**Kick-off: wafer transfer arm**

We supply handling units to machine builders. Several of them build wafer transfer robots and want to buy a two-link arm to bolt onto their own drive base. They will fit their own blade, and their own cover over the link next to the base. Plan for 200 arms a year.

**Work to be done**
- The blade's mount travels in a straight line through the base axis, and the blade keeps its heading.
- Reach from the base axis to the last joint is at least 480 mm, and travel at least 600 mm.
- A full stroke takes 1.5 s or less.
- Blade and wafer weigh 1 kg together. Their centre of mass lies 220 mm beyond the last joint and 40 mm to one side.
- Sag at the wafer is at most 2 mm. Position repeats within 0.2 mm.

**Limits**
- Folded, without blade, the arm turns within a 360 mm radius.
- Height is at most 95 mm above the inner shaft's face, and mass at most 4 kg.
- It works over open wafers in clean-room air, day and night. With the builder's cover on, no opening into the arm is wider than 1.5 mm. No wiring runs into the arm.
- An arm off its base can't swing more than 5° past either end of its stroke.
- Wearing parts, bearings apart, are changed with the arm on its base.

**Fixed interfaces**
- Inner shaft, still during a stroke: 20 mm pilot 2 mm high, four M5 on a 30 mm circle, 3 mm dowel on a 50 mm circle.
- Outer shaft, 60 mm bore: turns up to 100° with 5 N m peak. Its face lies 4 mm above the inner one, with a 71 mm spigot 1.5 mm long, six M4 and a 4 mm dowel on an 88 mm circle.
- Blade root: 80 mm wide, centred 40 mm aside. Four M3: two 40 mm apart, and two 70 mm apart in a row 17.5 mm further out.

---

## A straight line from one turning shaft

With two equal links L, and the first at angle a from the line of travel, the last joint stands 2L cos a from the base axis. This holds if the elbow turns back twice as fast as the shoulder. The hand keeps its heading if the wrist then gives back half of the elbow's turn.

I use 90° of the outer shaft's 100°, from a = 105.4° to 15.4°. Going on to a straight arm would add only 20 mm. Starting square to the line instead would cut the travel to 540 mm, which is too short.

A reach of 480 mm needs links of at least 249 mm. The folding radius, with a 41 mm elbow end, allows 319 mm. I take 280 mm:

- reach 560 × cos 15.4° = 540 mm
- travel 540 + 149 = 689 mm
- folded radius 280 + 41 = 321 mm

## Carrying the motion to elbow and wrist

| Choice | Alternative | Why it loses |
|---|---|---|
| Two toothed belts, 2:1 and 1:2 | Gear train | With end gears of 40 and 20 mm radius, the 280 mm takes three idler gears of about 73 mm diameter: four meshes, each with backlash |
| Same | Motor in each joint | Needs wiring, which is ruled out |
| One crossed roller bearing per joint | Two 8 mm bearings at elbow and wrist, in the same stack | Adds 16 mm to 85 mm; the limit is 95 |
| Two adjustable idlers per belt | One idler | Tensioning lengthens one span only and turns the next link |

The shoulder pulley has 84 teeth and stands still with the inner shaft. The elbow pulley has 42. A 36-tooth pulley, fixed to the upper link's post, drives a 72-tooth wrist pulley. All have 3 mm pitch and round grooves without side clearance, so neither stage has backlash.

## Loads at full reach

- **Shoulder tilt:** 10 N × 0.76 m = 7.6 N m from the payload. The arm's own 30 N, taken at half reach, adds 8 N m at most, so 16 N m in all. On the 67 mm roller circle this is 2 × 16 / 0.067 = 480 N. The upper belt's two spans, taken at 250 N together, pull sideways as well: 730 N in all, against a rating of 8.68 kN.
- **Elbow tilt:** 10 N × 0.50 m = 5 N m, about 2 N m from forearm and hand, and 250 N × 16.5 mm = 4 N m from the belt, which pulls below the bearing. 2 × 11 / 0.0277 = 790 N, and with the 250 N itself 1,040 N, against 3.1 kN. The wrist has the same bearing and carries less.
- **Upper belt:** 5 N m / 40.1 mm = 125 N over 12 mm of width. At least 21 teeth mesh at the elbow, so 6 N each.
- **Forearm belt:** 1 N m at the wrist / 34.4 mm = 29 N over 6 mm.
- **Drive:** I take 1.2 kg for hand and payload, 1.0 kg for the forearm and 0.06 kg m² for the upper link. 1.2 × 0.56² + 1.0 × 0.42² + 0.06 = 0.61 kg m². Ninety degrees in 1.5 s, half speeding up and half braking, asks 2.8 rad/s², so 1.7 N m. The arm's changing leverage adds about 1 N m in mid-stroke. The base gives 5 N m.

## An open trough that must not twist

The upper link is 370 × 98 mm and 30 mm deep, stepped to 42 mm at the shoulder. Its top stays open for the belt and the builder's cover, so the floor alone resists twist. It is 12 mm thick beside a 10 mm trough and comes up to 2 mm below the belt. At the idlers it thins to 4 mm under the sliders' tongues. There the two 7 mm walls alone give 2 × 7 × 30² / 6 = 2,100 mm³, so 16 N m makes about 8 MPa. Stiffness decides, not strength.

The forearm is 14 mm deep plus covers. An 18 mm wide rib of full height stands between the belt's spans, against bending and twist.

## Joints that clamp their bearings

The shoulder bearing is 60 × 76 × 8 mm; elbow and wrist use 20 × 36 × 8 mm. All are sealed and preloaded. Journals and seats end 0.15 mm short of a split ring, so the clamping part always meets the ring first. The elbow's solid outer ring stands 0.1 mm proud, and the forearm's floor springs over it.

A 3 mm pin under the shoulder hub's rim runs in an arc slot of the link and stops it 3° past each end. At 5 N m the pin sees 5 / 0.0375 = 133 N. With a 3 mm lever that bends it to about 150 MPa.

## Tension and angle from the same screws

Each idler sits on a slider behind a jack screw in the side wall. Moving both in tightens the belt; moving one in and the other out trims the next link's angle. The roller tracks are wider than the gap between the pulley flanges.

## Pieces at 200 a year

This volume suits machining from bar and plate, without casting tools.

| Pieces | Material | Process and what it asks |
|---|---|---|
| Upper link, forearm | Aluminium 6061-T6 | Milled from plate; both axes bored from the underside in one clamping |
| Sliders, wrist bracket | Aluminium 6061-T6 | Milled; bracket anodised |
| Four pulleys | Aluminium 6061-T6 | Turned, grooves milled; the 14 mm faces are cut half from each end, clocked by a dowel hole |
| Elbow hub, shoulder retainer, rings, aluminium flanges, cap | Aluminium 6061-T6 | Turned, drilled |
| Shoulder hub | Steel C45, nickel plated | Turned, M60 × 0.75 thread |
| Adapter, lock nut, posts, pins, rollers, fixed pulley's collar and clamp, wrist retainer | Stainless steel 303 | Turned |
| Forearm and wrist covers | Aluminium 5052-H32 | Laser cut, anodised |

Bought: belts of 252 and 242 teeth, three crossed roller bearings, six idler ball bearings, screws, washers, dowels and a blank label. There are no cables or hoses.

## Building from the base up

1. Press the dowels into bare pieces. Fit the shoulder bearing and retainer from below, the hub from above, then lock nut and adapter.
2. Fit the shoulder pulley, elbow post, elbow stack and upper idlers. Loop on the belt, close it with the shoulder ring and tension it. Fit the elbow ring.
3. Screw the forearm to the elbow hub. Add the fixed pulley, wrist stack, idlers and belt, then the clamp.
4. Tension the belt; fit covers, bracket and cap.

The forearm belt comes out after cap, bracket, covers and clamp. The upper belt circles the elbow, so changing it also means taking off the fixed pulley and its collar, the forearm, and the elbow and shoulder rings. That is slow, but the arm stays on its base.

## Check against the brief

- **Straight travel, constant heading:** met, by the exact 2:1 and 1:2 tooth ratios.
- **Reach and travel:** met, 540 and 689 mm.
- **Stroke in 1.5 s:** met by calculation, about 2.7 N m of 5; friction to be tested.
- **Payload:** the bearings carry it, as above; the whole arm under 1 kg is to be tested.
- **Sag of 2 mm:** to be tested. I estimate 1.7 mm at most, changing by 0.9 mm over the stroke. The blade seat has no levelling screws, so the base's lift must correct the height at each station. Whether the builders' bases can do so is still to be asked.
- **Repeatability of 0.2 mm:** to be tested.
- **Clean-room air, day and night:** to be tested, for particles and belt life. The bearing ratings above are static; bearing life has yet to be calculated from the dynamic ones.
- **Folded radius:** met, 321 mm.
- **Height:** met, 85 mm to the top of the wrist cap.
- **Mass:** met on estimate, 3.0 kg budgeted. The pieces may come to 3.4 kg; to be weighed.
- **Openings of 1.5 mm:** missed at one place. Elbow and wrist have 1 mm running gaps and the forearm's cover seam 0.5 mm. But a 5 mm bore leads from the underside through the elbow post into the forearm. It needs a plug.
- **No wiring:** met.
- **Loose arm:** the stop stands at 3° of the 5° allowed, but its pin is only worked out for a steady 5 N m. The blow of a freely swinging arm must be worked out before release, and the pin made thicker if it bends.
- **Service on the base:** met for both belts, with the work described above.
- **Shaft and blade interfaces:** met as given, with 20 and 71 mm pilot bores, faces 4 mm apart, screws on 30 and 88 mm circles, and a blade seat 80 mm wide, centred 40 mm aside.
- **200 a year:** met by the choice of processes; no piece needs its own casting tool.

design.py (build123d, millimetres) builds the pieces and their assembly, and ends with product, the parts list, where each made piece names the folder of its shop programs. Its other words: bodies: what moves as one, the first standing still; joins: how the copies of a body hold; joints: a tree, each at 0 in the pose drawn; stops: copies that meet at the end of a range; couples: gears, screws, belts and cables; order: each copy with the way it comes from, and how far; show: about six seconds of the product at work; stands: false if it is held, hung or bolted down; mounted: what a wall, door or bench holds; part_of: the larger machine; in_place: wound, tied or threaded where it sits; carries: the load of its use; yearly: how many are made in a year; spec: the ratings, loads, sizes and flows of such a product; tools: tool points with their payload. Part 1 of 2:

FILE: design.py
"""Two-link wafer transfer arm. Two toothed belts (2:1 and 1:2) keep the wrist on a straight line and the blade on its heading."""

import math

from build123d import *


# ---------------------------------------------------------------- layout
LINK = 280  # from axis to axis, both links
FOLD = 30.8  # between the links, retracted
HEADING = FOLD / 2  # of the hub, and so of the blade seat's edge
STROKE = 90  # of the shoulder, from retracted to full reach
OVERRUN = 3  # past each end of the stroke, to the stop
PAYLOAD_KG = 1  # blade and wafer
PAYLOAD_Y = -220  # their centre of mass, out from the wrist axis
LEAD = 0.3  # lead-in chamfer
PILOT_PLAY = 0.03  # between a spigot and its seat
RING_PLAY = 0.1  # of a collar or a large ring in or on its seat
PRESS = 0.03  # added to a pressed spigot
SEAT_PRESS = 0.01  # comes off a roller's bearing seat, M7
JOURNAL_PLAY, SEAT_PLAY = 0.015, 0.01  # a journal (g6) and a joint bearing's seat (H7): the rings slide home by hand
DRAW = 0.15  # a journal or seat ends so far short of the ring that is clamped on it; a split ring is at most 0.12 narrow
PIN_DRAW = 0.4  # and an idler's pin, whose bearings may each be 0.12 narrow
NIP = 0.1  # the elbow's solid outer ring, at most 0.075 narrow, stands so far proud; the forearm's floor springs over it and seats on the hub

# ---------------------------------------------------------------- screws and dowels
THREAD_PITCH = {2.5: 0.45, 3: 0.5, 4: 0.7, 5: 0.8}
CLEARANCE = {2.5: 2.9, 3: 3.4, 4: 4.5, 5: 5.5}
CAP_HEAD = {3: 5.5, 4: 7}
SINK = 2.24  # ISO 10642 head, in thread diameters
RUN_OUT = 4  # pitches of core hole under a blind thread
POINT = 140  # of the drills
REAM_STOCK = 0.2
DOWEL, DOWEL_L = 3, 8
SMALL_DOWEL = 2.5
POST_DOWEL, POST_DOWEL_L, SWING_DOWEL_L = 4, 10, 16
DOWEL_SEAT, POST_DOWEL_SEAT, SWING_DOWEL_SEAT = 5, 5.5, 8  # how deep a dowel is pressed: as a rule, in the post's top, in the link's boss
DOWEL_FIT = 0.02  # its hole is reamed so much under size where it is pressed, and over size where it slips
DOWEL_TIGHT, DOWEL_SLIP = DOWEL - DOWEL_FIT, DOWEL + DOWEL_FIT
SMALL_DOWEL_TIGHT, SMALL_DOWEL_SLIP = SMALL_DOWEL - DOWEL_FIT, SMALL_DOWEL + DOWEL_FIT
POST_DOWEL_TIGHT, POST_DOWEL_SLIP = POST_DOWEL - DOWEL_FIT, POST_DOWEL + DOWEL_FIT
HUB_THREAD, COVER_THREAD, FLANGE_THREAD, SWING_THREAD = 6, 7, 8, 9  # depths of blind threads
WASHER_D, WASHER_T = 9, 0.8  # ISO 7089 M4


def circle_of(d, count, start=0):
    """Evenly spaced places on a circle of diameter d."""
    turns = [math.radians(start + 360 * k / count) for k in range(count)]
    return [(d / 2 * math.cos(t), d / 2 * math.sin(t)) for t in turns]


def both_sides(*places):
    return [(x, side * y) for x, y in places for side in ((1, -1) if y else (1,))]


# ---------------------------------------------------------------- belts: 3GT, the round tooth for positioning drives
PITCH = 3
PITCH_LINE = 0.38  # from the pulley's outside to the cords
BELT_BACK = 0.88  # from the cords to the back
# The grooves have the tooth's own form, with no side clearance, so neither stage has backlash
TOOTH_H, CROWN_R, FLANK_R, FLANK_OFFSET, ROOT_R = 1.14, 0.85, 1.52, 0.61, 0.25  # a flank's centre lies so far beyond the tooth's middle
RIM_STOCK = 0.2  # on a pulley's diameter, until its teeth are cut
SHOULDER_TEETH = 84
ELBOW_TEETH = SHOULDER_TEETH // 2
FIXED_TEETH = 36
WRIST_TEETH = 2 * FIXED_TEETH
UPPER_BELT_TEETH, UPPER_BELT_W = 252, 12
FORE_BELT_TEETH, FORE_BELT_W = 242, 6
PULLEY_FACE, FORE_FACE = UPPER_BELT_W + 2, FORE_BELT_W + 1.3  # between the flanges; all four pulleys have two

# ---------------------------------------------------------------- bearings: bore, outside, width, shoulders for the inner and the outer ring
# Each joint turns on one sealed crossed roller bearing, preloaded by its maker
SHOULDER_BEARING = (60, 76, 8, 63.5, 71)  # RA6008 UU CC0
ARM_BEARING = (20, 36, 8, 23.5, 31)  # RE2008 UU CC0, at elbow and wrist
ROLLERS = {SHOULDER_BEARING: (67, 3), ARM_BEARING: (27.7, 3)}  # their circle and diameter
IDLER_BEARING = (8, 19, 6, 11, 16)  # 698 ZZ
FORE_IDLER_BEARING = (5, 11, 5, 6.8, 9)  # 685 ZZ
RELIEF = 0.5  # beside a bearing's seal and its other ring

# ---------------------------------------------------------------- shoulder
ADAPTER_D, ADAPTER_H, ADAPTER_SPIGOT_D, ADAPTER_SPIGOT_H = 56, 6, 18, 3
DRIVE_PILOT_D, DRIVE_PILOT_H = 20, 2.5  # H7, for the base's inner shaft
DRIVE_CIRCLE = 30
DRIVE_BOLTS = circle_of(DRIVE_CIRCLE, 4)  # M5, into the base's inner shaft
ADAPTER_SCREWS = circle_of(DRIVE_CIRCLE, 4, 45)
DRIVE_DOWEL = circle_of(50, 1, 180)
ADAPTER_DOWEL = circle_of(43, 1)  # clocks the hub on the adapter
HUB_BORE, HUB_FLOOR, HUB_CONE = 50, 4, 3
FLANGE_D, FLANGE_T, HUB_FLANGE_T = 84, 2, 3  # the belt flanges: the shoulder ring, and the hub's rim
NUT_D, NUT_H, NUT_THREAD, NUT_PITCH = 69, 5, SHOULDER_BEARING[0], 0.75  # the lock nut under the inner ring, M60 x 0.75
NUT_HOLES, NUT_HOLE_D, NUT_HOLE_DEPTH = circle_of(64.5, 4), 2.5, 2.5  # for a pin spanner
UNDERCUT_Z, UNDERCUT_W, UNDERCUT_D = 3.8, 1.5, 58.8  # between the hub's thread and its journal
HUB_JOURNAL = NUT_H + SHOULDER_BEARING[2]
HUB_SEAT = 25
HUB_H = HUB_SEAT + FLANGE_T
STOP_R, STOP_ANGLE, STOP_SLOT_W, STOP_SLOT_DEPTH = 37.5, 30, 6, 4.5  # a pin under the hub's rim runs in a slot of the link
STOP_PIN = circle_of(2 * STOP_R, 1, STOP_ANGLE)
PULLEY_SPIGOT_D, PULLEY_BORE, PULLEY_WEB = 66, 62, 3
PULLEY_H = FLANGE_T + PULLEY_FACE
PULLEY_CIRCLE = 56
PULLEY_SCREWS = circle_of(PULLEY_CIRCLE, 6, 30)
PULLEY_DOWEL = circle_of(PULLEY_CIRCLE, 1, -120)
RING_SCREWS = circle_of(70, 4, 45)
RING_SPIGOT_D, RING_SPIGOT_H = 64, 1
RETAINER_D, RETAINER_T, RETAINER_SPIGOT_H = 97, 4, 3
RETAINER_CIRCLE = 88
RETAINER_SCREWS = circle_of(RETAINER_CIRCLE, 6)
SWING_BOLTS = circle_of(RETAINER_CIRCLE, 6, 30)  # M4, from the base's outer shaft
SWING_DOWEL = circle_of(RETAINER_CIRCLE, 1, 15)  # stands in the link and clocks that shaft

# ---------------------------------------------------------------- upper link: x from the shoulder to the elbow, z from its long underside
UPPER_H = 30
SHOULDER_R, ELBOW_R = 49, 41
UPPER_WAIST, UPPER_SHANK, UPPER_NECK = 43.5, 39.5, 31  # half widths
UPPER_STEPS = ((93, 6), (38, 12))  # the underside: up to x, so much deeper; the first step is chamfered
SHOULDER_ROOM_R, ELBOW_ROOM_R = 43.5, 33.5
BAY_FROM, BAY_TO, BAY_Y = 93, 147, 42  # the idlers' bays
ROOM_WAIST, ROOM_SHANK, ROOM_NECK = 35, 32, 24.5
ROOM_CORNER = 6.5
# The floor comes up to 2 mm under the belt, as it alone keeps the open link from twisting
UPPER_LEDGE, UPPER_FLOOR, UPPER_BAY_FLOOR, UPPER_CHANNEL = 12, 10, 9, 4  # beside the trough, in it, under the sliders' ears and tongues
UPPER_TERRACES = ((70, 11), (63, 10), (56, 9))  # from the shoulder up to x, the floor's height
TROUGH_FROM, TROUGH_TO, TROUGH_W = 85, 252, 34
RIM_SCREWS = both_sides((-46, 0), (28, 45.5), (145, 45), (241, 28))  # M2.5, for a long cover that isn't supplied with the arm
JIG_HOLES, JIG_D, JIG_DEPTH = both_sides((70, 39)), 4, 10

# ---------------------------------------------------------------- idlers: a roller on a slider, set by a jack screw
# setting: how near to the link's middle and how far from it the slots let the roller stand; enough for the belt's 0.6 of tolerance and its stretch
# deck: the height that the pin stands on; channel_y: where the tongue's channel begins.
# A roller's track is wider than the gap between the pulleys' flanges
UPPER_IDLER = dict(x=119, roller_d=24, roller_h=15.5, lip=2, collar=2.5, bearings=2, bearing=IDLER_BEARING, pin_screw=5, pin_thread=9,
                   half=25, front=7, ear_front=7, back=9, corner=4, h=7.5, deck=7.5, ear=UPPER_BAY_FLOOR - UPPER_CHANNEL, tongue=16, channel_y=14.5,
                   screw=4, screw_x=19.5, screw_y=26, setting=(22, 27), jack=4, jack_l=14, jack_z=4.5)
FORE_IDLER = dict(x=189, roller_d=16, roller_h=8.3, lip=1.8, collar=2.2, bearings=1, bearing=FORE_IDLER_BEARING, pin_screw=3, pin_thread=0,
                  half=18, front=5, ear_front=1.5, back=10.5, corner=3, h=5, deck=2.8, ear=3, tongue=20, channel_y=13.5,
                  screw=3, screw_x=14, screw_y=28.5, setting=(22, 26), jack=3, jack_l=8, jack_z=3.3)
ROLLER_GAP = 0.7  # round a roller that stands in its slider
TONGUE_PLAY = 0.1

POST_SPIGOT_D, POST_SPIGOT_H, POST_FLANGE_D, POST_FLANGE_T, POST_SEAT, POST_BORE = 20, 5.5, 45, 4, 6, 5
POST_HOLLOW_D, POST_HOLLOW_DEPTH = 16, 28
POST_CIRCLE, POST_TOP_CIRCLE = 34, 13.5
POST_SCREWS = circle_of(POST_CIRCLE, 4, 45)
POST_PIN = circle_of(POST_CIRCLE, 1)
POST_TOP_SCREWS = circle_of(POST_TOP_CIRCLE, 3, 60)
POST_TOP_PIN = circle_of(POST_TOP_CIRCLE, 1)
ELBOW_PULLEY_BORE, ELBOW_PILOT_D, ELBOW_PILOT_H = 24.5, 27, 2  # the pulley's spigot in the hub
ELBOW_GUIDE_D, ELBOW_GUIDE_PILOT_H = 44, 1  # its lower flange
ELBOW_PULLEY_CIRCLE = 32
ELBOW_PULLEY_SCREWS = circle_of(ELBOW_PULLEY_CIRCLE, 4, 45)
ELBOW_PULLEY_DOWEL = circle_of(ELBOW_PULLEY_CIRCLE, 1, 90)
ELBOW_HUB_D, ELBOW_HUB_FLOOR = 56, 5.5
ELBOW_HUB_H = ELBOW_HUB_FLOOR + ARM_BEARING[2]
SPIGOT_D, SPIGOT_H = 42, 1.5  # round the bearings of elbow and wrist: centres forearm and bracket
ELBOW_CIRCLE = 48
ELBOW_SCREWS = circle_of(ELBOW_CIRCLE, 6, 30)
ELBOW_DOWEL = circle_of(ELBOW_CIRCLE, 1, 180)
ELBOW_RING_T, ELBOW_RING_BORE, ELBOW_RING_COLLAR_D, ELBOW_RING_H, ELBOW_RING_SPIGOT_H = 2.5, 58, 66, 8, 1.5
ELBOW_RING_SCREWS = circle_of(75, 3)
COLLAR_H, GUIDE_D, GUIDE_T = 3.9, 38, 0.8  # the fixed pulley's collar and belt flanges
FIXED_SEAT_H, FIXED_RECESS_D, FIXED_RECESS_H = 3, 24, 1.7

# ---------------------------------------------------------------- forearm: x from the elbow to the wrist, z from its underside
FORE_H = 14
FORE_WAIST, FORE_HEAD = 30, 43  # half widths
FORE_FLARE = (122, 143)
FORE_NOSE = LINK + 4  # centre of the round end
FORE_LEDGE, FORE_FLOOR = 4.5, 4  # the floor under the belt, and under the pulleys
FORE_CHANNEL = FORE_LEDGE - FORE_IDLER["ear"]  # under the sliders' tongues
FORE_ROOM_R, WRIST_ROOM_R = 30, 38.5
FORE_WELLS = ((0, 56), (LINK, 74))  # x and diameter
FORE_ROOM_WAIST, FORE_BAY_Y, FORE_ROOM_HEAD = 20.5, 37, 33.5
FORE_BAY = (136, 160, 215)
FORE_CORNER = 5.5
SPINE_FROM, SPINE_TO, SPINE_W = 29, 240, 18  # a rib of full height between the belt's spans, against bending and twist
SEAM_X, SEAM_GAP = 232, 0.5
COVER_T, WRIST_COVER_T, WRIST_COVER_BORE = 2, 3, 56
COVER_SCREWS = both_sides((-36.5, 0), (43, 26), (130.5, 28), (222.5, 38))
WRIST_COVER_SCREWS = both_sides((237, 38), (323, 0))
BUTTON_BORE_D, BUTTON_BORE_H = 6.2, 1.8
LABEL_X, LABEL_L, LABEL_W, LABEL_T = 177, 90, 50, 0.1

WRIST_SPIGOT_D, WRIST_SPIGOT_H, WRIST_FLANGE_D, WRIST_FLANGE_T, WRIST_COLLAR_H = 12, 3.5, 40, 4, 3.5
WRIST_POST_CIRCLE = 33
WRIST_POST_SCREWS = circle_of(WRIST_POST_CIRCLE, 4, 45)
WRIST_HUB_D, WRIST_HOLLOW_D, WRIST_LIP = 54, 42, 2.8  # the pulley's hollow takes the post's flange
WRIST_GUIDE_D, WRIST_GUIDE_PILOT_D, WRIST_GUIDE_PILOT_H = 72, 58, 1.2  # its belt flanges; the lower one is screwed on
WRIST_GUIDE_SCREWS, WRIST_GUIDE_THREAD = circle_of(50, 3, 105), 5.5
WRIST_RETAINER_T = 4
BRACKET_CIRCLE = 48
BRACKET_SCREWS = circle_of(BRACKET_CIRCLE, 4)
BRACKET_DOWEL = circle_of(BRACKET_CIRCLE, 1, 45)
CAP_BORE_D, CAP_BORE_H = 6, 3.3
BRACKET_R, BRACKET_T, BRACKET_SLANT, BRACKET_WIDE = 30, 6, 30, 37  # the blade leaves toward -y
SEAT_X, SEAT_W, SEAT_BACK, SEAT_FRONT, SEAT_DEPTH, SEAT_CORNER, SEAT_CHAMFER = 40, 80, -42, -68, 3, 8, 1
BLADE_SCREWS = [(SEAT_X + side * half, y) for half, y in ((20, -46.5), (35, -64)) for side in (-1, 1)]  # M3
WINDOW_Y, WINDOW_L, WINDOW_W, WINDOW_CORNER = -58, 45, 10, 4
RELIEF_X, RELIEF_Y, RELIEF_L, RELIEF_BAR, RELIEF_PITCH, RELIEF_W, RELIEF_DEPTH = 34, -25.5, 22, 10, 6, 3, 0.5
CAP_D, CAP_T, CAP_CHAMFER = 59, 2, 0.8
CAP_SCREWS = circle_of(38, 2, 135)

# ---------------------------------------------------------------- heights in the assembly
HUB_Z = ADAPTER_H
SHOULDER_BEARING_Z = HUB_Z + NUT_H
BOSS_DEPTH = UPPER_STEPS[-1][1]
BOSS_Z = SHOULDER_BEARING_Z - RETAINER_SPIGOT_H
UPPER_Z = BOSS_Z + BOSS_DEPTH
SHOULDER_SEAT_H = HUB_Z + HUB_JOURNAL - BOSS_Z
RIM_Z = UPPER_Z + UPPER_H  # 1 mm over the shoulder ring, and more over all else under the long cover
PULLEY_Z = HUB_Z + HUB_SEAT
BELT_Z = PULLEY_Z + FLANGE_T  # where the teeth of both upper pulleys begin
POST_Z = UPPER_Z + POST_SEAT  # under its flange
ELBOW_HUB_Z = BELT_Z + PULLEY_FACE
ELBOW_BEARING_Z = ELBOW_HUB_Z + ELBOW_HUB_FLOOR
COLLAR_Z = ELBOW_HUB_Z + ELBOW_HUB_H
FORE_Z = COLLAR_Z - SPIGOT_H
FIXED_Z = COLLAR_Z + COLLAR_H  # where the teeth of both forearm pulleys begin
POST_H = FIXED_Z + FIXED_SEAT_H - DRAW - POST_Z
COVER_Z = FORE_Z + FORE_H
WRIST_POST_Z = FORE_Z + FORE_FLOOR  # under its flange
WRIST_BEARING_Z = WRIST_POST_Z + WRIST_FLANGE_T + WRIST_COLLAR_H
WRIST_TOP_Z = WRIST_BEARING_Z + ARM_BEARING[2]
BRACKET_Z = WRIST_TOP_Z - SPIGOT_H
CAP_Z = BRACKET_Z + BRACKET_T
ELBOW_FACE, WRIST_FACE = FORE_Z - NIP - ELBOW_HUB_Z, BRACKET_Z - DRAW - FIXED_Z  # the screwed faces, on the elbow hub and the wrist pulley


# ================================================================ sketches and cutters that several pieces share
def section(*corners):
    """Half the section of a turned piece: corners (diameter, z), or (diameter, z, chamfer)."""
    with BuildSketch(Plane.XZ) as half:
        Polygon(*[(c[0] / 2, c[1]) for c in corners], align=None)
        for d, z, size in (c for c in corners if len(c) == 3):
            chamfer(half.vertices().sort_by_distance((d / 2, z, 0))[0], size)
    return half.sketch


def round_off(sketch, corners):
    for x, y, radius in corners:
        if radius:
            fillet(sketch.vertices().sort_by_distance((x, y, 0))[0], radius)


def link_shape(first_tip, corners, last_tip):
    """An outline that is symmetric about x: corners (x, y, radius) of one side, and a round end through each tip."""
    other = [(x, -y, radius) for x, y, radius in corners]
    with BuildSketch() as shape:
        with BuildLine():
            Polyline(*[c[:2] for c in corners])
            Polyline(*[c[:2] for c in other])
            ThreePointArc(corners[0][:2], (first_tip, 0), other[0][:2])
            ThreePointArc(corners[-1][:2], (last_tip, 0), other[-1][:2])
        make_face()
        round_off(shape, corners + other)
    return shape.sketch


def chord(radius, y):
    return math.sqrt(radius**2 - y**2)


def cutter(corners, up):
    with BuildPart() as tool:
        revolve(section(*[(d, depth if up else -depth) for d, depth in corners]), axis=Axis.Z)
    return tool.part


def blind(d, depth, core, core_depth, up=False):
    """A hole of diameter d, and under it the rest of the drilled core hole with its point."""
    tip = core_depth + core / 2 / math.tan(math.radians(POINT / 2))
    wide = [(d, 0), (d, depth), (core, depth)] if d > core else [(d, 0)]
    return cutter([(0, 0), *wide, (core, core_depth), (0, tip)], up)


def tapped(m, depth, up=False):
    return blind(m, depth, m - THREAD_PITCH[m], depth + RUN_OUT * THREAD_PITCH[m], up)


def reamed(d, depth, up=False):
    return blind(d, depth, round(d, 1) - REAM_STOCK, depth + 1, up)


def countersunk(m, depth, up=False):
    return cutter([(0, 0), (SINK * m, 0), (CLEARANCE[m], (SINK * m - CLEARANCE[m]) / 2), (CLEARANCE[m], depth), (0, depth)], up)


def holes(places, z, tool):
    with Locations(*[(x, y, z) for x, y in places]):
        add(tool, mode=Mode.SUBTRACT)


def through(places, d):
    with Locations(*places):
        Hole(d / 2)


def pitch_radius(teeth):
    return teeth * PITCH / (2 * math.pi)


def outside(teeth):
    """A pulley's diameter over its teeth."""
    return round(2 * (pitch_radius(teeth) - PITCH_LINE), 2)


def tooth_form(teeth, inset=0):
    """A belt's tooth, and so a pulley's groove, on +x: the ends and middles of its five arcs, anticlockwise. inset: so far inside it."""
    rim = outside(teeth) / 2
    crown = Vector(rim - TOOTH_H + CROWN_R, 0)  # the arcs' centres
    flank = crown + Vector(chord(FLANK_R - CROWN_R, FLANK_OFFSET), -FLANK_OFFSET)
    spread = math.acos((flank.length**2 + (rim - ROOT_R)**2 - (FLANK_R + ROOT_R)**2) / (2 * flank.length * (rim - ROOT_R)))
    root = flank.normalized().rotate(Axis.Z, math.degrees(spread)) * (rim - ROOT_R)
    low, high, top = (crown - flank).normalized(), (root - flank).normalized(), root.normalized()
    side = [*(flank + way.normalized() * (FLANK_R - inset) for way in (low, low + high, high)),
            *(root + way.normalized() * (ROOT_R + inset) for way in (top - high, top))]
    return [*(Vector(p.X, -p.Y) for p in reversed(side)), crown - Vector(CROWN_R - inset, 0), *side]


def tooth_arcs(points):
    return [Edge.make_three_point_arc(*points[k:k + 3]) for k in range(0, len(points) - 1, 2)]


def grooves(teeth, z):
    """What is cut from a pulley's rim; one groove lies on +x."""
    form, step = tooth_form(teeth), 360 / teeth
    land = [Vector(outside(teeth) / 2, 0).rotate(Axis.Z, step / 2), form[0].rotate(Axis.Z, step)]
    edges = [edge for k in range(teeth) for edge in tooth_arcs([p.rotate(Axis.Z, k * step) for p in form + land])]
    with BuildSketch(Plane.XY.offset(z)) as ring:
        Circle(outside(teeth) / 2 + RIM_STOCK)
        add(Face(Wire(edges)), mode=Mode.SUBTRACT)
    return ring.sketch


# ================================================================ shoulder
def make_drive_adapter():
    """Meets the base's inner shaft; the hub's floor is screwed flat on it."""
    spigot, top = ADAPTER_SPIGOT_D - PILOT_PLAY, ADAPTER_H + ADAPTER_SPIGOT_H
    with BuildPart() as adapter:
        revolve(section((0, DRIVE_PILOT_H), (DRIVE_PILOT_D, DRIVE_PILOT_H), (DRIVE_PILOT_D, 0, LEAD), (ADAPTER_D, 0, LEAD), (ADAPTER_D, ADAPTER_H, LEAD),
                        (spigot, ADAPTER_H), (spigot, top, LEAD), (0, top)), axis=Axis.Z)
        through(DRIVE_BOLTS, CLEARANCE[5])
        through(ADAPTER_SCREWS, 3)
        through(DRIVE_DOWEL, DOWEL_SLIP)
        through(ADAPTER_DOWEL, DOWEL_TIGHT)
    return adapter.part


def make_shoulder_hub():
    """A cup that stands still with the inner shaft; its rim is the belt's lower flange."""
    journal, shoulder, rim = SHOULDER_BEARING[0] - JOURNAL_PLAY, SHOULDER_BEARING[3], HUB_H - HUB_FLANGE_T
    with BuildPart() as hub:
        revolve(section((ADAPTER_SPIGOT_D, 0, 2 * LEAD), (journal, 0, 2 * LEAD), (journal, HUB_JOURNAL), (shoulder, HUB_JOURNAL),
                        (shoulder, rim - HUB_CONE), (shoulder + 2 * HUB_CONE, rim), (FLANGE_D, rim, LEAD), (FLANGE_D, HUB_H, LEAD),
                        (PULLEY_SPIGOT_D, HUB_H, LEAD), (PULLEY_SPIGOT_D, HUB_SEAT), (HUB_BORE, HUB_SEAT, LEAD), (HUB_BORE, HUB_FLOOR),
                        (ADAPTER_SPIGOT_D, HUB_FLOOR)), axis=Axis.Z)
        with BuildSketch(Plane.XY.offset(UNDERCUT_Z)):
            Circle(NUT_D / 2)
            Circle(UNDERCUT_D / 2, mode=Mode.SUBTRACT)
        extrude(amount=UNDERCUT_W, mode=Mode.SUBTRACT)
        through(ADAPTER_DOWEL, DOWEL_SLIP)
        through(STOP_PIN, DOWEL_TIGHT)
        through(DRIVE_BOLTS, CLEARANCE[5])
        through(ADAPTER_SCREWS, CLEARANCE[3])
        holes(PULLEY_SCREWS, HUB_SEAT, tapped(3, HUB_THREAD))
        holes(PULLEY_DOWEL, HUB_SEAT, reamed(DOWEL_TIGHT, DOWEL_SEAT))
    return hub.part


def make_shoulder_pulley():
    spigot, rim = PULLEY_SPIGOT_D - RING_PLAY, outside(SHOULDER_TEETH) + RIM_STOCK
    with BuildPart() as pulley:
        revolve(section((HUB_BORE, 0, LEAD), (spigot, 0, 2 * LEAD), (spigot, FLANGE_T), (rim, FLANGE_T), (rim, PULLEY_H), (RING_SPIGOT_D, PULLEY_H, LEAD),
                        (RING_SPIGOT_D, PULLEY_H - RING_SPIGOT_H - LEAD), (PULLEY_BORE, PULLEY_H - RING_SPIGOT_H - LEAD), (PULLEY_BORE, PULLEY_WEB),
                        (HUB_BORE, PULLEY_WEB)), axis=Axis.Z)
        extrude(grooves(SHOULDER_TEETH, FLANGE_T), amount=PULLEY_FACE, mode=Mode.SUBTRACT)
        through(PULLEY_SCREWS, CLEARANCE[3])
        through(PULLEY_DOWEL, DOWEL_SLIP)
        holes(RING_SCREWS, PULLEY_H, tapped(2.5, COVER_THREAD))
    return pulley.part


def make_shoulder_ring():
    """The belt's upper flange."""
    spigot = RING_SPIGOT_D - PILOT_PLAY
    with BuildPart() as ring:
        revolve(section((PULLEY_BORE, -RING_SPIGOT_H), (spigot, -RING_SPIGOT_H, LEAD), (spigot, 0), (FLANGE_D, 0, LEAD), (FLANGE_D, FLANGE_T, LEAD),
                        (PULLEY_BORE, FLANGE_T, LEAD)), axis=Axis.Z)
        holes(RING_SCREWS, FLANGE_T, countersunk(2.5, FLANGE_T))
    return ring.part


def make_shoulder_retainer():
    """Clamps the outer ring in the upper link. Its spigot sits in the bearing's seat, and its bore (H7) centres the base's outer shaft."""
    spigot, bore, face, top = SHOULDER_BEARING[1] - JOURNAL_PLAY, SHOULDER_BEARING[4], RETAINER_T - DRAW, RETAINER_T + RETAINER_SPIGOT_H
    with BuildPart() as retainer:
        revolve(section((bore, 0, LEAD), (RETAINER_D, 0, LEAD), (RETAINER_D, face, LEAD), (spigot, face), (spigot, top, LEAD), (bore, top)), axis=Axis.Z)
        holes(RETAINER_SCREWS, 0, countersunk(3, RETAINER_T, up=True))
        through(SWING_BOLTS, CLEARANCE[4])
        through(SWING_DOWEL, POST_DOWEL_SLIP)
    return retainer.part


def make_shoulder_lock_nut():
    """Clamps the inner ring against the hub's shoulder, and stands clear of the seal."""
    boss, rim = SHOULDER_BEARING[3], NUT_H - RELIEF
    with BuildPart() as nut:
        revolve(section((NUT_THREAD, 0, LEAD), (NUT_D, 0, LEAD), (NUT_D, rim, LEAD), (boss, rim), (boss, NUT_H), (NUT_THREAD, NUT_H, LEAD)), axis=Axis.Z)
        holes(NUT_HOLES, 0, blind(NUT_HOLE_D, NUT_HOLE_DEPTH, NUT_HOLE_D, NUT_HOLE_DEPTH, up=True))
    return nut.part


# ================================================================ upper link
def upper_outline():
    waist, shank = SHOULDER_R - UPPER_WAIST, SHOULDER_R - UPPER_SHANK  # the steps between the widths run at 45 degrees
    return link_shape(-SHOULDER_R, [(0, SHOULDER_R, 0), (34, SHOULDER_R, 1), (34 + waist, UPPER_WAIST, 8.5), (BAY_FROM - waist, UPPER_WAIST, 8.5),
                                    (BAY_FROM, SHOULDER_R, 1), (150, SHOULDER_R, 1), (150 + shank, UPPER_SHANK, 12), (193, UPPER_SHANK, 5),
                                    (213, UPPER_NECK, 20), (LINK - chord(ELBOW_R, UPPER_NECK), UPPER_NECK, 20)], LINK + ELBOW_R)


def upper_room():
    flare = math.radians(9)
    return link_shape(-SHOULDER_ROOM_R, [(SHOULDER_ROOM_R * math.sin(flare), SHOULDER_ROOM_R * math.cos(flare), 0), (UPPER_TERRACES[-1][0], ROOM_WAIST, 0),
                                         (BAY_FROM, ROOM_WAIST, 0), (BAY_FROM, BAY_Y, ROOM_CORNER), (BAY_TO, BAY_Y, ROOM_CORNER), (BAY_TO, ROOM_SHANK, 0),
                                         (194, ROOM_SHANK, 15), (213, ROOM_NECK, 15), (LINK - chord(ELBOW_ROOM_R, ROOM_NECK), ROOM_NECK, 0)], LINK + ELBOW_ROOM_R)


def upper_terrace(end):
    """The part of the room from the shoulder up to x = end."""
    with BuildSketch() as terrace:
        add(upper_room())
        split(bisect_by=Plane.YZ.offset(end), keep=Keep.BOTTOM)
        round_off(terrace, [(x, y, ROOM_CORNER) for x, y in both_sides((end, ROOM_WAIST))])
    return terrace.sketch


def upper_trough():
    with BuildSketch() as floor:
        with Locations(((TROUGH_FROM + TROUGH_TO) / 2, 0)):
            RectangleRounded(TROUGH_TO - TROUGH_FROM, TROUGH_W, ROOM_CORNER)
    return floor.sketch


def upper_bays():
    """The seats of the sliders' ears."""
    inner = UPPER_IDLER["channel_y"]
    with BuildSketch() as bays:
        with Locations(*both_sides(((BAY_FROM + BAY_TO) / 2, (inner + BAY_Y) / 2))):
            RectangleRounded(BAY_TO - BAY_FROM, BAY_Y - inner, ROOM_CORNER)
    return bays.sketch


def channels(idler, bay_y):
    """They guide the sliders' tongues."""
    inner = idler["channel_y"]
    with BuildSketch() as guides:
        with Locations(*both_sides((idler["x"], (inner + bay_y) / 2))):
            RectangleRounded(idler["tongue"], bay_y - inner, idler["corner"] + 0.5)
    return guides.sketch


def stop_slot_ends():
    """The angles of its round ends' centres; the pin meets them OVERRUN past each end of the stroke."""
    pin, short = STOP_ANGLE + HEADING - 180, 2 * math.degrees(math.asin((STOP_SLOT_W - DOWEL) / 4 / STOP_R))
    return pin - STROKE - OVERRUN + short, pin + OVERRUN - short


def stop_slot():
    start, end = stop_slot_ends()
    with BuildSketch() as slot:
        with BuildLine(mode=Mode.PRIVATE):
            way = CenterArc((0, 0), STOP_R, start, end - start)
        SlotArc(way, STOP_SLOT_W)
    return slot.sketch


def upper_boss(end):
    """The part of the underside that is deeper, from the shoulder up to x = end."""
    with BuildSketch() as boss:
        add(upper_outline())
        split(bisect_by=Plane.YZ.offset(end), keep=Keep.BOTTOM)
        if end < SHOULDER_R:
            Circle(SHOULDER_R)
            round_off(boss, [(x, y, 10) for x, y in both_sides((end, chord(SHOULDER_R, end)))])
    return boss.sketch


def idler_screws(idler):
    return both_sides(*[(idler["x"] + side * idler["screw_x"], idler["screw_y"]) for side in (-1, 1)])


def jack_holes(idler, floor, bay_y, wall_y):
    for side in (1, -1):
        with Locations((idler["x"], side * (bay_y + wall_y - 2) / 2, floor + idler["jack_z"])):
            Cylinder(idler["jack"] / 2, wall_y - bay_y + 2, rotation=(90, 0, 0), mode=Mode.SUBTRACT)


def at_link_end(places):
    return [(LINK + x, y) for x, y in places]


def make_upper_link():
    seat, lip = SHOULDER_BEARING[1] + SEAT_PLAY, SHOULDER_BEARING[4]
    with BuildPart() as link:
        extrude(upper_outline(), amount=UPPER_H)
        for end, depth in UPPER_STEPS:
            extrude(upper_boss(end), amount=-depth)
        foot, rise = UPPER_STEPS[0]
        with BuildSketch(Plane.XZ):
            Polygon((foot, 0), (foot - rise, -rise), (foot, -rise), align=None)
        extrude(amount=2 * SHOULDER_R, both=True, mode=Mode.SUBTRACT)
        floors = [(upper_room(), UPPER_LEDGE), *[(upper_terrace(x), z) for x, z in UPPER_TERRACES], (upper_trough(), UPPER_FLOOR),
                  (upper_bays(), UPPER_BAY_FLOOR), (channels(UPPER_IDLER, BAY_Y), UPPER_CHANNEL), (stop_slot(), UPPER_TERRACES[-1][1] - STOP_SLOT_DEPTH)]
        for room, floor in floors:
            with BuildSketch(Plane.XY.offset(floor)):
                add(room)
            extrude(amount=UPPER_H - floor, mode=Mode.SUBTRACT)
        # shoulder: the bearing goes in from below, up to a lip
        holes([(0, 0)], -BOSS_DEPTH, cutter([(0, 0), (seat + 2 * LEAD, 0), (seat, LEAD), (seat, SHOULDER_SEAT_H), (lip, SHOULDER_SEAT_H), (lip, UPPER_H), (0, UPPER_H)], up=True))
        holes(RETAINER_SCREWS, -BOSS_DEPTH, tapped(3, FLANGE_THREAD, up=True))
        holes(SWING_BOLTS, -BOSS_DEPTH, tapped(4, SWING_THREAD, up=True))
        holes(SWING_DOWEL, -BOSS_DEPTH, reamed(POST_DOWEL_TIGHT, SWING_DOWEL_SEAT, up=True))
        # elbow: seat of the post
        with Locations((LINK, 0, UPPER_LEDGE)):
            CounterBoreHole(POST_SPIGOT_D / 2, (POST_FLANGE_D + 1) / 2, UPPER_LEDGE - POST_SEAT)
        through(at_link_end(POST_SCREWS), 4)
        through(at_link_end(POST_PIN), POST_DOWEL_TIGHT)
        # idlers and rim
        through(idler_screws(UPPER_IDLER), UPPER_IDLER["screw"])
        jack_holes(UPPER_IDLER, UPPER_CHANNEL, BAY_Y, SHOULDER_R)
        holes(RIM_SCREWS + at_link_end(ELBOW_RING_SCREWS), UPPER_H, tapped(2.5, COVER_THREAD))
        holes(JIG_HOLES, UPPER_H, reamed(JIG_D, JIG_DEPTH))
    return link.part


# ================================================================ idlers
def slider_tongue(idler):
    with BuildSketch() as shape:
        with Locations((0, (idler["back"] - idler["front"]) / 2)):
            RectangleRounded(idler["tongue"] - TONGUE_PLAY, idler["back"] + idler["front"], idler["corner"])
    return shape.sketch


def slider_outline(idler):
    with BuildSketch() as shape:
        with Locations((0, (idler["back"] - idler["ear_front"]) / 2)):
            RectangleRounded(2 * idler["half"], idler["back"] + idler["ear_front"], idler["corner"])
        add(slider_tongue(idler))
    return shape.sketch


def slider_well(idler):
    """Where a slider is cut down to its deck: round the roller, and under the belt."""
    with BuildSketch() as well:
        Circle(idler["roller_d"] / 2 + ROLLER_GAP)
        with Locations((0, -idler["ear_front"])):
            Rectangle(2 * idler["half"], idler["roller_d"], align=(Align.CENTER, Align.MAX))
    return well.sketch


def slider_slots(idler):
    near, far = idler["setting"]
    with BuildSketch() as slots:
        with Locations((0, idler["screw_y"] - (near + far) / 2)), GridLocations(2 * idler["screw_x"], 0, 2, 1):
            SlotCenterToCenter(far - near, CLEARANCE[idler["screw"]], rotation=90)
    return slots.sketch


def slider(idler):
    """Its tongue runs in the link's channel, its ears are screwed to the ledges; the jack screw pushes on its +y face."""
    with BuildPart() as plate:
        extrude(slider_tongue(idler), amount=idler["ear"])
        with BuildSketch(Plane.XY.offset(idler["ear"])):
            add(slider_outline(idler))
        extrude(amount=idler["h"] - idler["ear"])
        if idler["deck"] < idler["h"]:
            with BuildSketch(Plane.XY.offset(idler["deck"])):
                add(slider_well(idler))
            extrude(amount=idler["h"], mode=Mode.SUBTRACT)
        extrude(slider_slots(idler), amount=idler["h"], mode=Mode.SUBTRACT)
        Hole(idler["bearing"][0] / 2)
    return plate.part


def pin_height(idler):
    return idler["collar"] + idler["bearings"] * idler["bearing"][2] - PIN_DRAW


def pin(idler):
    """Pressed into the slider up to its collar."""
    bore, _, _, collar, _ = idler["bearing"]
    journal, spigot, foot, top = bore - JOURNAL_PLAY, bore + PRESS, DRAW - idler["deck"], pin_height(idler)
    with BuildPart() as stud:
        revolve(section((0, foot), (spigot, foot, LEAD), (spigot, 0), (collar, 0), (collar, idler["collar"]), (journal, idler["collar"]),
                        (journal, top, LEAD), (0, top)), axis=Axis.Z)
        if idler["pin_thread"]:
            holes([(0, 0)], top, tapped(idler["pin_screw"], idler["pin_thread"]))
        else:
            Hole(idler["pin_screw"] / 2)
    return stud.part


def roller(idler):
    """Its bearings are pressed in up to a lip. It is fitted lip upward, so it rests on them whatever the fit."""
    _, ring, _, _, lip = idler["bearing"]
    d, h, seat = idler["roller_d"], idler["roller_h"], ring - SEAT_PRESS
    with BuildPart() as shell:
        revolve(section((lip, 0, LEAD), (d, 0, LEAD), (d, h, LEAD), (seat, h, LEAD), (seat, idler["lip"]), (lip, idler["lip"])), axis=Axis.Z)
    return shell.part


def make_upper_idler_slider():
    return slider(UPPER_IDLER)


def make_upper_idler_pin():
    return pin(UPPER_IDLER)


def make_upper_idler_roller():
    return roller(UPPER_IDLER)


def make_forearm_idler_slider():
    return slider(FORE_IDLER)


def make_forearm_idler_pin():
    return pin(FORE_IDLER)


def make_forearm_idler_roller():
    return roller(FORE_IDLER)


# ================================================================ elbow
def make_elbow_post():
    """Stands fast in the upper link, carries the elbow bearing and, on its top, the fixed pulley."""
    journal, column, spigot, seat = ARM_BEARING[0] - JOURNAL_PLAY, ARM_BEARING[3], POST_SPIGOT_D - PILOT_PLAY, ELBOW_BEARING_Z - POST_Z
    with BuildPart() as post:
        revolve(section((POST_BORE, -POST_SPIGOT_H), (spigot, -POST_SPIGOT_H, 2 * LEAD), (spigot, 0), (POST_FLANGE_D, 0, LEAD), (POST_FLANGE_D, POST_FLANGE_T, LEAD),
                        (column, POST_FLANGE_T), (column, seat, LEAD), (journal, seat), (journal, POST_H, 2 * LEAD), (POST_BORE, POST_H)), axis=Axis.Z)
        holes([(0, 0)], -POST_SPIGOT_H, blind(POST_HOLLOW_D, POST_HOLLOW_DEPTH, POST_HOLLOW_D, POST_HOLLOW_DEPTH, up=True))
        holes(POST_SCREWS, POST_FLANGE_T, countersunk(4, POST_FLANGE_T))
        through(POST_PIN, POST_DOWEL_SLIP)
        holes(POST_TOP_SCREWS, POST_H, tapped(3, HUB_THREAD))
        holes(POST_TOP_PIN, POST_H, reamed(DOWEL_TIGHT, POST_DOWEL_SEAT))
    return post.part


def make_elbow_hub():
    """Turns on the post, carries the forearm and has the pulley under it; its underside is the belt's upper flange."""
    seat, lip, spigot, floor = ARM_BEARING[1] + SEAT_PLAY, ARM_BEARING[4], SPIGOT_D - PILOT_PLAY, ELBOW_HUB_FLOOR - RELIEF
    with BuildPart() as hub:
        revolve(section((ELBOW_PILOT_D, 0, LEAD), (ELBOW_HUB_D, 0, 2 * LEAD), (ELBOW_HUB_D, ELBOW_FACE, LEAD), (spigot, ELBOW_FACE),
                        (spigot, ELBOW_FACE + SPIGOT_H, LEAD), (seat, ELBOW_FACE + SPIGOT_H, LEAD), (seat, ELBOW_HUB_FLOOR), (lip, ELBOW_HUB_FLOOR),
                        (lip, floor), (ELBOW_PILOT_D, floor)), axis=Axis.Z)
        through(ELBOW_PULLEY_SCREWS, 2.5)
        through(ELBOW_PULLEY_DOWEL, SMALL_DOWEL_SLIP)
        holes(ELBOW_SCREWS, ELBOW_FACE, tapped(3, COVER_THREAD))
        holes(ELBOW_DOWEL, ELBOW_FACE, reamed(DOWEL_TIGHT, DOWEL_SEAT))
    return hub.part


def make_elbow_pulley():
    """A toothed ring, screwed between the elbow hub and its lower flange."""
    rim, spigot, top, recess = outside(ELBOW_TEETH) + RIM_STOCK, ELBOW_PILOT_D - PILOT_PLAY, PULLEY_FACE + ELBOW_PILOT_H, ELBOW_GUIDE_PILOT_H + LEAD
    with BuildPart() as pulley:
        revolve(section((ELBOW_PILOT_D, 0, LEAD), (rim, 0), (rim, PULLEY_FACE), (spigot, PULLEY_FACE), (spigot, top, LEAD), (ELBOW_PULLEY_BORE, top),
                        (ELBOW_PULLEY_BORE, recess), (ELBOW_PILOT_D, recess)), axis=Axis.Z)
        extrude(grooves(ELBOW_TEETH, 0), amount=PULLEY_FACE, mode=Mode.SUBTRACT)
        through(ELBOW_PULLEY_SCREWS, CLEARANCE[2.5])
        holes(ELBOW_PULLEY_DOWEL, PULLEY_FACE, reamed(SMALL_DOWEL_TIGHT, DOWEL_SEAT))
    return pulley.part


def make_elbow_pulley_flange():
    """The upper belt's lower flange at the elbow."""
    spigot = ELBOW_PILOT_D - RING_PLAY
    with BuildPart() as flange:
        revolve(section((ELBOW_PULLEY_BORE, -FLANGE_T, LEAD), (ELBOW_GUIDE_D, -FLANGE_T, LEAD), (ELBOW_GUIDE_D, 0, 2 * LEAD), (spigot, 0),
                        (spigot, ELBOW_GUIDE_PILOT_H, LEAD), (ELBOW_PULLEY_BORE, ELBOW_GUIDE_PILOT_H)), axis=Axis.Z)
        holes(ELBOW_PULLEY_SCREWS, -FLANGE_T, countersunk(2.5, FLANGE_T, up=True))
    return flange.part


def make_elbow_ring():
    """Closes the upper link round the elbow; its collar leaves a labyrinth of 1 mm to hub and forearm."""
    spigot = 2 * ELBOW_ROOM_R - RING_PLAY
    with BuildPart() as ring:
        revolve(section((ELBOW_RING_BORE, -ELBOW_RING_SPIGOT_H, LEAD), (spigot, -ELBOW_RING_SPIGOT_H, LEAD), (spigot, 0), (2 * ELBOW_R, 0),
                        (2 * ELBOW_R, ELBOW_RING_T, 2 * LEAD), (ELBOW_RING_COLLAR_D, ELBOW_RING_T), (ELBOW_RING_COLLAR_D, ELBOW_RING_H, LEAD),
                        (ELBOW_RING_BORE, ELBOW_RING_H, LEAD)), axis=Axis.Z)
        holes(ELBOW_RING_SCREWS, ELBOW_RING_T, countersunk(2.5, ELBOW_RING_T))
    return ring.part


def make_fixed_pulley_collar():
    """Presses on the elbow bearing's inner ring; its rim is the forearm belt's lower flange."""
    bore, neck = ARM_BEARING[0] + RING_PLAY, ARM_BEARING[3]
    with BuildPart() as collar:
        revolve(section((bore, 0, LEAD), (neck, 0, LEAD), (neck, COLLAR_H - GUIDE_T), (GUIDE_D, COLLAR_H - GUIDE_T), (GUIDE_D, COLLAR_H, LEAD),
                        (bore, COLLAR_H, LEAD)), axis=Axis.Z)
    return collar.part


def make_fixed_pulley():
    """Sits on the post, so it keeps the upper link's angle inside the forearm."""
    seat, rim, floor = ARM_BEARING[0] + SEAT_PLAY, outside(FIXED_TEETH) + RIM_STOCK, FORE_FACE - FIXED_RECESS_H
    with BuildPart() as pulley:
        revolve(section((POST_BORE, FIXED_SEAT_H), (seat, FIXED_SEAT_H), (seat, 0, LEAD), (rim, 0), (rim, FORE_FACE), (FIXED_RECESS_D, FORE_FACE, LEAD),
                        (FIXED_RECESS_D, floor), (POST_BORE, floor)), axis=Axis.Z)
        extrude(grooves(FIXED_TEETH, 0), amount=FORE_FACE, mode=Mode.SUBTRACT)
        through(POST_TOP_SCREWS, CLEARANCE[3])
        through(POST_TOP_PIN, DOWEL_SLIP)
    return pulley.part


def make_fixed_pulley_clamp():
    """Draws the stack on the post together; its rim is the forearm belt's upper flange."""
    spigot = FIXED_RECESS_D - PILOT_PLAY
    with BuildPart() as clamp:
        revolve(section((POST_BORE, -FIXED_RECESS_H), (spigot, -FIXED_RECESS_H, 2 * LEAD), (spigot, 0), (GUIDE_D, 0, LEAD), (GUIDE_D, GUIDE_T),
                        (POST_BORE, GUIDE_T)), axis=Axis.Z)
        holes(POST_TOP_SCREWS, GUIDE_T, countersunk(3, GUIDE_T + FIXED_RECESS_H))
    return clamp.part


# ================================================================ forearm
def forearm_outline():
    return link_shape(-ELBOW_R, [(chord(ELBOW_R, FORE_WAIST), FORE_WAIST, 25), (FORE_FLARE[0], FORE_WAIST, 30), (FORE_FLARE[1], FORE_HEAD, 3),
                                 (FORE_NOSE, FORE_HEAD, 0)], FORE_NOSE + FORE_HEAD)


def forearm_room():
    start, wide, end = FORE_BAY
    return link_shape(-FORE_ROOM_R, [(chord(FORE_ROOM_R, FORE_ROOM_WAIST), FORE_ROOM_WAIST, 10), (start, FORE_ROOM_WAIST, 10), (wide, FORE_BAY_Y, 10),
                                     (end - 5, FORE_BAY_Y, FORE_CORNER), (end, FORE_ROOM_HEAD, 0),
                                     (LINK - chord(WRIST_ROOM_R, FORE_ROOM_HEAD), FORE_ROOM_HEAD, 0)], LINK + WRIST_ROOM_R)


def forearm_spine():
    with BuildSketch() as spine:
        with Locations(((SPINE_FROM + SPINE_TO) / 2, 0)):
            RectangleRounded(SPINE_TO - SPINE_FROM, SPINE_W, FORE_CORNER)
    return spine.sketch


def make_forearm():
    with BuildPart() as link:
        extrude(forearm_outline(), amount=FORE_H)
        with BuildSketch(Plane.XY.offset(FORE_LEDGE)):
            add(forearm_room())
            add(forearm_spine(), mode=Mode.SUBTRACT)
        extrude(amount=FORE_H, mode=Mode.SUBTRACT)
        with BuildSketch(Plane.XY.offset(FORE_CHANNEL)):
            add(channels(FORE_IDLER, FORE_BAY_Y))
        extrude(amount=FORE_H, mode=Mode.SUBTRACT)
        for x, d in FORE_WELLS:
            with Locations((x, 0, FORE_LEDGE)):
                Hole(d / 2, FORE_LEDGE - FORE_FLOOR)
        # elbow: sits on the hub's spigot and clamps the outer ring
        lip = ARM_BEARING[4]
        holes([(0, 0)], 0, cutter([(0, 0), (SPIGOT_D + 2 * LEAD, 0), (SPIGOT_D, LEAD), (SPIGOT_D, SPIGOT_H), (lip, SPIGOT_H), (lip, FORE_H), (0, FORE_H)], up=True))
        holes(ELBOW_SCREWS, FORE_FLOOR, countersunk(3, FORE_FLOOR))
        through(ELBOW_DOWEL, DOWEL_SLIP)
        # wrist: seat of the post
        through([(LINK, 0)], WRIST_SPIGOT_D)
        holes(at_link_end(WRIST_POST_SCREWS), 0, countersunk(3, FORE_FLOOR, up=True))
        # idlers and rim
        through(idler_screws(FORE_IDLER), FORE_IDLER["screw"])
        jack_holes(FORE_IDLER, FORE_CHANNEL, FORE_BAY_Y, FORE_HEAD)
        holes(COVER_SCREWS, FORE_H, tapped(2.5, COVER_THREAD))
        holes(WRIST_COVER_SCREWS, FORE_H, tapped(3, FLANGE_THREAD))
    return link.part


def cover_outline():
    with BuildSketch() as shape:
        add(forearm_outline())
        split(bisect_by=Plane.YZ.offset(SEAM_X - SEAM_GAP / 2), keep=Keep.BOTTOM)
    return shape.sketch


def wrist_cover_outline():
    with BuildSketch() as shape:
        add(forearm_outline())
        split(bisect_by=Plane.YZ.offset(SEAM_X + SEAM_GAP / 2), keep=Keep.TOP)
    return shape.sketch


def make_forearm_cover():
    with BuildPart() as cover:
        extrude(cover_outline(), amount=COVER_T)
        holes(COVER_SCREWS, COVER_T, countersunk(2.5, COVER_T))
    return cover.part


def make_wrist_cover():
    with BuildPart() as cover:
        extrude(wrist_cover_outline(), amount=WRIST_COVER_T)
        through([(LINK, 0)], WRIST_COVER_BORE)
        with Locations(*[(x, y, WRIST_COVER_T) for x, y in WRIST_COVER_SCREWS]):
            CounterBoreHole(CLEARANCE[3] / 2, BUTTON_BORE_D / 2, BUTTON_BORE_H)
    return cover.part


# ================================================================ wrist
def make_wrist_post():
    journal, collar = ARM_BEARING[0] - JOURNAL_PLAY, ARM_BEARING[3]
    spigot, seat = WRIST_SPIGOT_D - PILOT_PLAY, WRIST_FLANGE_T + WRIST_COLLAR_H
    top = seat + ARM_BEARING[2] - DRAW
    with BuildPart() as post:
        revolve(section((0, -WRIST_SPIGOT_H), (spigot, -WRIST_SPIGOT_H, LEAD), (spigot, 0), (WRIST_FLANGE_D, 0, LEAD), (WRIST_FLANGE_D, WRIST_FLANGE_T, LEAD),
                        (collar, WRIST_FLANGE_T), (collar, seat), (journal, seat), (journal, top, 2 * LEAD), (0, top)), axis=Axis.Z)
        through(WRIST_POST_SCREWS, 3)
        holes([(0, 0)], top, tapped(4, SWING_THREAD))
    return post.part

def make_wrist_pulley():
    """Holds the wrist bearing and carries the bracket; the belt's upper flange is turned on it."""
    seat, lip, rim, spigot = ARM_BEARING[1] + SEAT_PLAY, ARM_BEARING[4], outside(WRIST_TEETH) + RIM_STOCK, SPIGOT_D - PILOT_PLAY
    floor, guide, top = WRIST_BEARING_Z - FIXED_Z, FORE_FACE + GUIDE_T, WRIST_FACE + SPIGOT_H
    with BuildPart() as pulley:
        revolve(section((WRIST_GUIDE_PILOT_D, 0, LEAD), (rim, 0), (rim, FORE_FACE), (WRIST_GUIDE_D, FORE_FACE, LEAD), (WRIST_GUIDE_D, guide), (WRIST_HUB_D, guide),
                        (WRIST_HUB_D, WRIST_FACE, LEAD), (spigot, WRIST_FACE), (spigot, top, LEAD), (seat, top, LEAD), (seat, floor), (lip, floor),
                        (lip, floor - WRIST_LIP), (WRIST_HOLLOW_D, floor - WRIST_LIP), (WRIST_HOLLOW_D, WRIST_GUIDE_PILOT_H),
                        (WRIST_GUIDE_PILOT_D, WRIST_GUIDE_PILOT_H)), axis=Axis.Z)
        extrude(grooves(WRIST_TEETH, 0), amount=FORE_FACE, mode=Mode.SUBTRACT)
        holes(WRIST_GUIDE_SCREWS, WRIST_GUIDE_PILOT_H, tapped(2.5, WRIST_GUIDE_THREAD, up=True))
        holes(BRACKET_SCREWS, WRIST_FACE, tapped(3, COVER_THREAD))
        holes(BRACKET_DOWEL, WRIST_FACE, reamed(DOWEL_TIGHT, DOWEL_SEAT))
    return pulley.part


def make_wrist_pulley_flange():
    """The forearm belt's lower flange at the wrist."""
    spigot = WRIST_GUIDE_PILOT_D - RING_PLAY
    with BuildPart() as flange:
        revolve(section((WRIST_HOLLOW_D, -GUIDE_T, LEAD), (WRIST_GUIDE_D, -GUIDE_T), (WRIST_GUIDE_D, 0, LEAD), (spigot, 0), (spigot, WRIST_GUIDE_PILOT_H, LEAD),
                        (WRIST_HOLLOW_D, WRIST_GUIDE_PILOT_H)), axis=Axis.Z)
        holes(WRIST_GUIDE_SCREWS, -GUIDE_T, countersunk(2.5, GUIDE_T + WRIST_GUIDE_PILOT_H, up=True))
    return flange.part


def make_wrist_retainer():
    """Clamps the inner ring on the wrist post."""
    with BuildPart() as disc:
        revolve(section((0, 0), (ARM_BEARING[3], 0, LEAD), (ARM_BEARING[3], WRIST_RETAINER_T, LEAD), (0, WRIST_RETAINER_T)), axis=Axis.Z)
        holes([(0, 0)], WRIST_RETAINER_T, countersunk(4, WRIST_RETAINER_T))
    return disc.part


def bracket_outline():
    sin, cos = math.sin(math.radians(BRACKET_SLANT)), math.cos(math.radians(BRACKET_SLANT))

    def flank(offset, y, radius):
        """A corner on the slanted line that passes the wrist axis at that offset."""
        return (offset - y * sin) / cos, y, radius

    right = SEAT_X + SEAT_W / 2
    corners = [flank(BRACKET_R, BRACKET_R * sin, 0), flank(BRACKET_R, -27.5, 12), flank(BRACKET_WIDE, -32.5, 2),
               (right, (BRACKET_WIDE - right * cos) / sin, 2), (right, SEAT_FRONT, 1), flank(-BRACKET_WIDE, SEAT_FRONT, 1),
               flank(-BRACKET_WIDE, -54, 2), flank(-BRACKET_R, -40, 12), flank(-BRACKET_R, -BRACKET_R * sin, 0)]
    with BuildSketch() as shape:
        with BuildLine():
            Polyline(*[c[:2] for c in corners])
            ThreePointArc(corners[-1][:2], (0, BRACKET_R), corners[0][:2])
        make_face()
        round_off(shape, corners)
    return shape.sketch


def blade_seat():
    """The step that the blade's root lies in; it is open to the front and to the outer side."""
    with BuildSketch() as seat:
        with Locations((SEAT_X - SEAT_W / 2, SEAT_BACK)):
            RectangleRounded(SEAT_W + 20, SEAT_BACK - SEAT_FRONT + 20, SEAT_CORNER, align=(Align.MIN, Align.MAX))
    return seat.sketch


def bracket_window():
    with BuildSketch() as window:
        with Locations((SEAT_X, WINDOW_Y)):
            RectangleRounded(WINDOW_L, WINDOW_W, WINDOW_CORNER)
    return window.sketch


def make_wrist_bracket():
    lip = ARM_BEARING[4]
    with BuildPart() as bracket:
        extrude(bracket_outline(), amount=BRACKET_T)
        with BuildSketch(Plane.XY.offset(BRACKET_T)):
            add(blade_seat())
        extrude(amount=-SEAT_DEPTH, mode=Mode.SUBTRACT)
        with BuildSketch(Plane.XY.offset(BRACKET_T)):  # the blade's lead-in
            add(blade_seat())
            offset(amount=SEAT_CHAMFER)
        extrude(amount=-SEAT_CHAMFER, taper=45, mode=Mode.SUBTRACT)
        extrude(bracket_window(), amount=BRACKET_T, mode=Mode.SUBTRACT)
        with BuildSketch(Plane.XY.offset(BRACKET_T)):
            with Locations((RELIEF_X, RELIEF_Y)):
                with GridLocations(0, RELIEF_L, 1, 2):
                    SlotCenterToCenter(RELIEF_BAR, RELIEF_W)
                with GridLocations(RELIEF_PITCH, 0, 2, 1):
                    Rectangle(RELIEF_W, RELIEF_L)
        extrude(amount=-RELIEF_DEPTH, mode=Mode.SUBTRACT)
        holes([(0, 0)], 0, cutter([(0, 0), (SPIGOT_D + 2 * LEAD, 0), (SPIGOT_D, LEAD), (SPIGOT_D, SPIGOT_H), (lip, SPIGOT_H), (lip, BRACKET_T), (0, BRACKET_T)], up=True))
        with Locations(*[(x, y, BRACKET_T) for x, y in BRACKET_SCREWS]):
            CounterBoreHole(CLEARANCE[3] / 2, CAP_BORE_D / 2, CAP_BORE_H)
        through(BRACKET_DOWEL, DOWEL_SLIP)
        through(CAP_SCREWS, 2.5)
        through(BLADE_SCREWS, 3)
    return bracket.part


def make_wrist_cap():
    with BuildPart() as cap:
        revolve(section((0, 0), (CAP_D, 0), (CAP_D, CAP_T, CAP_CHAMFER), (0, CAP_T)), axis=Axis.Z)
        holes(CAP_SCREWS, CAP_T, countersunk(2.5, CAP_T))
    return cap.part


# ================================================================ belts
def belt_runs(first, second, idler, idler_y):
    """The pitch line, anticlockwise: for each wheel (x, y, radius, heading onto it, angle round it, straight run after it). An idler's radius is negative."""
    back = -idler["roller_d"] / 2 - BELT_BACK
    wheels = [(0, 0, pitch_radius(first)), (idler["x"], -idler_y, back), (LINK, 0, pitch_radius(second)), (idler["x"], idler_y, back)]
    spans = []
    for (x0, y0, r0), (x1, y1, r1) in zip(wheels, wheels[1:] + wheels[:1]):
        apart = math.hypot(x1 - x0, y1 - y0)
        spans.append((math.atan2(y1 - y0, x1 - x0) + math.asin((r0 - r1) / apart), chord(apart, r0 - r1)))
    return [(x, y, r, spans[k - 1][0], (spans[k][0] - spans[k - 1][0]) % math.copysign(2 * math.pi, r), spans[k][1]) for k, (x, y, r) in enumerate(wheels)]


def idler_offset(first, second, idler, teeth):
    """How far from the link's middle the idlers stand when a belt of so many teeth is taut."""
    near, far = idler["roller_d"] / 2, idler["roller_d"] / 2 + pitch_radius(min(first, second)) + 5
    for _ in range(40):
        y = (near + far) / 2
        length = sum(r * turn + run for _, _, r, _, turn, run in belt_runs(first, second, idler, y))
        near, far = (y, far) if length > teeth * PITCH else (near, y)
    return y


def belt_point(runs, along, out):
    """The point that lies so far along the pitch line, and so far outside it."""
    for x, y, r, heading, turn, run in runs + runs:
        if along <= r * turn + run:
            heading, straight = heading + min(along, r * turn) / r, max(along - r * turn, 0)
            return x + (r + out) * math.sin(heading) + straight * math.cos(heading), y - (r + out) * math.cos(heading) + straight * math.sin(heading)
        along -= r * turn + run


def toothed_belt(runs, teeth, width, turned, pulley):
    """A belt as it lies in its link, with the first pulley turned by that angle; pulley: the teeth of the larger one."""
    _, _, radius, _, wrap, _ = runs[0]
    first, form = (radius * (wrap / 2 + math.radians(turned))) % PITCH + PITCH, tooth_form(pulley)
    with BuildPart() as belt:
        with BuildSketch():
            with BuildLine():
                start = 0
                for _, _, r, _, turn, run in runs:
                    ThreePointArc(*[belt_point(runs, start + share * r * turn, BELT_BACK) for share in (0, 0.5, 1)])
                    Line(belt_point(runs, start + r * turn, BELT_BACK), belt_point(runs, start + r * turn + run, BELT_BACK))
                    start += r * turn + run
            make_face()
            rows = []
            for k in range(teeth):
                cord, beyond = [Vector(belt_point(runs, first + k * PITCH, out)) for out in (0, 1)]
                place = Plane(cord, x_dir=beyond - cord, z_dir=(0, 0, 1))
                rows.append([place.from_local_coords(p - Vector(pitch_radius(pulley), 0)) for p in form])
            edges = [edge for row, after in zip(rows, rows[1:] + rows[:1]) for edge in (*tooth_arcs(row), Edge.make_line(row[-1], after[0]))]
            add(Face(Wire(edges)), mode=Mode.SUBTRACT)
        extrude(amount=width)
    return belt.part
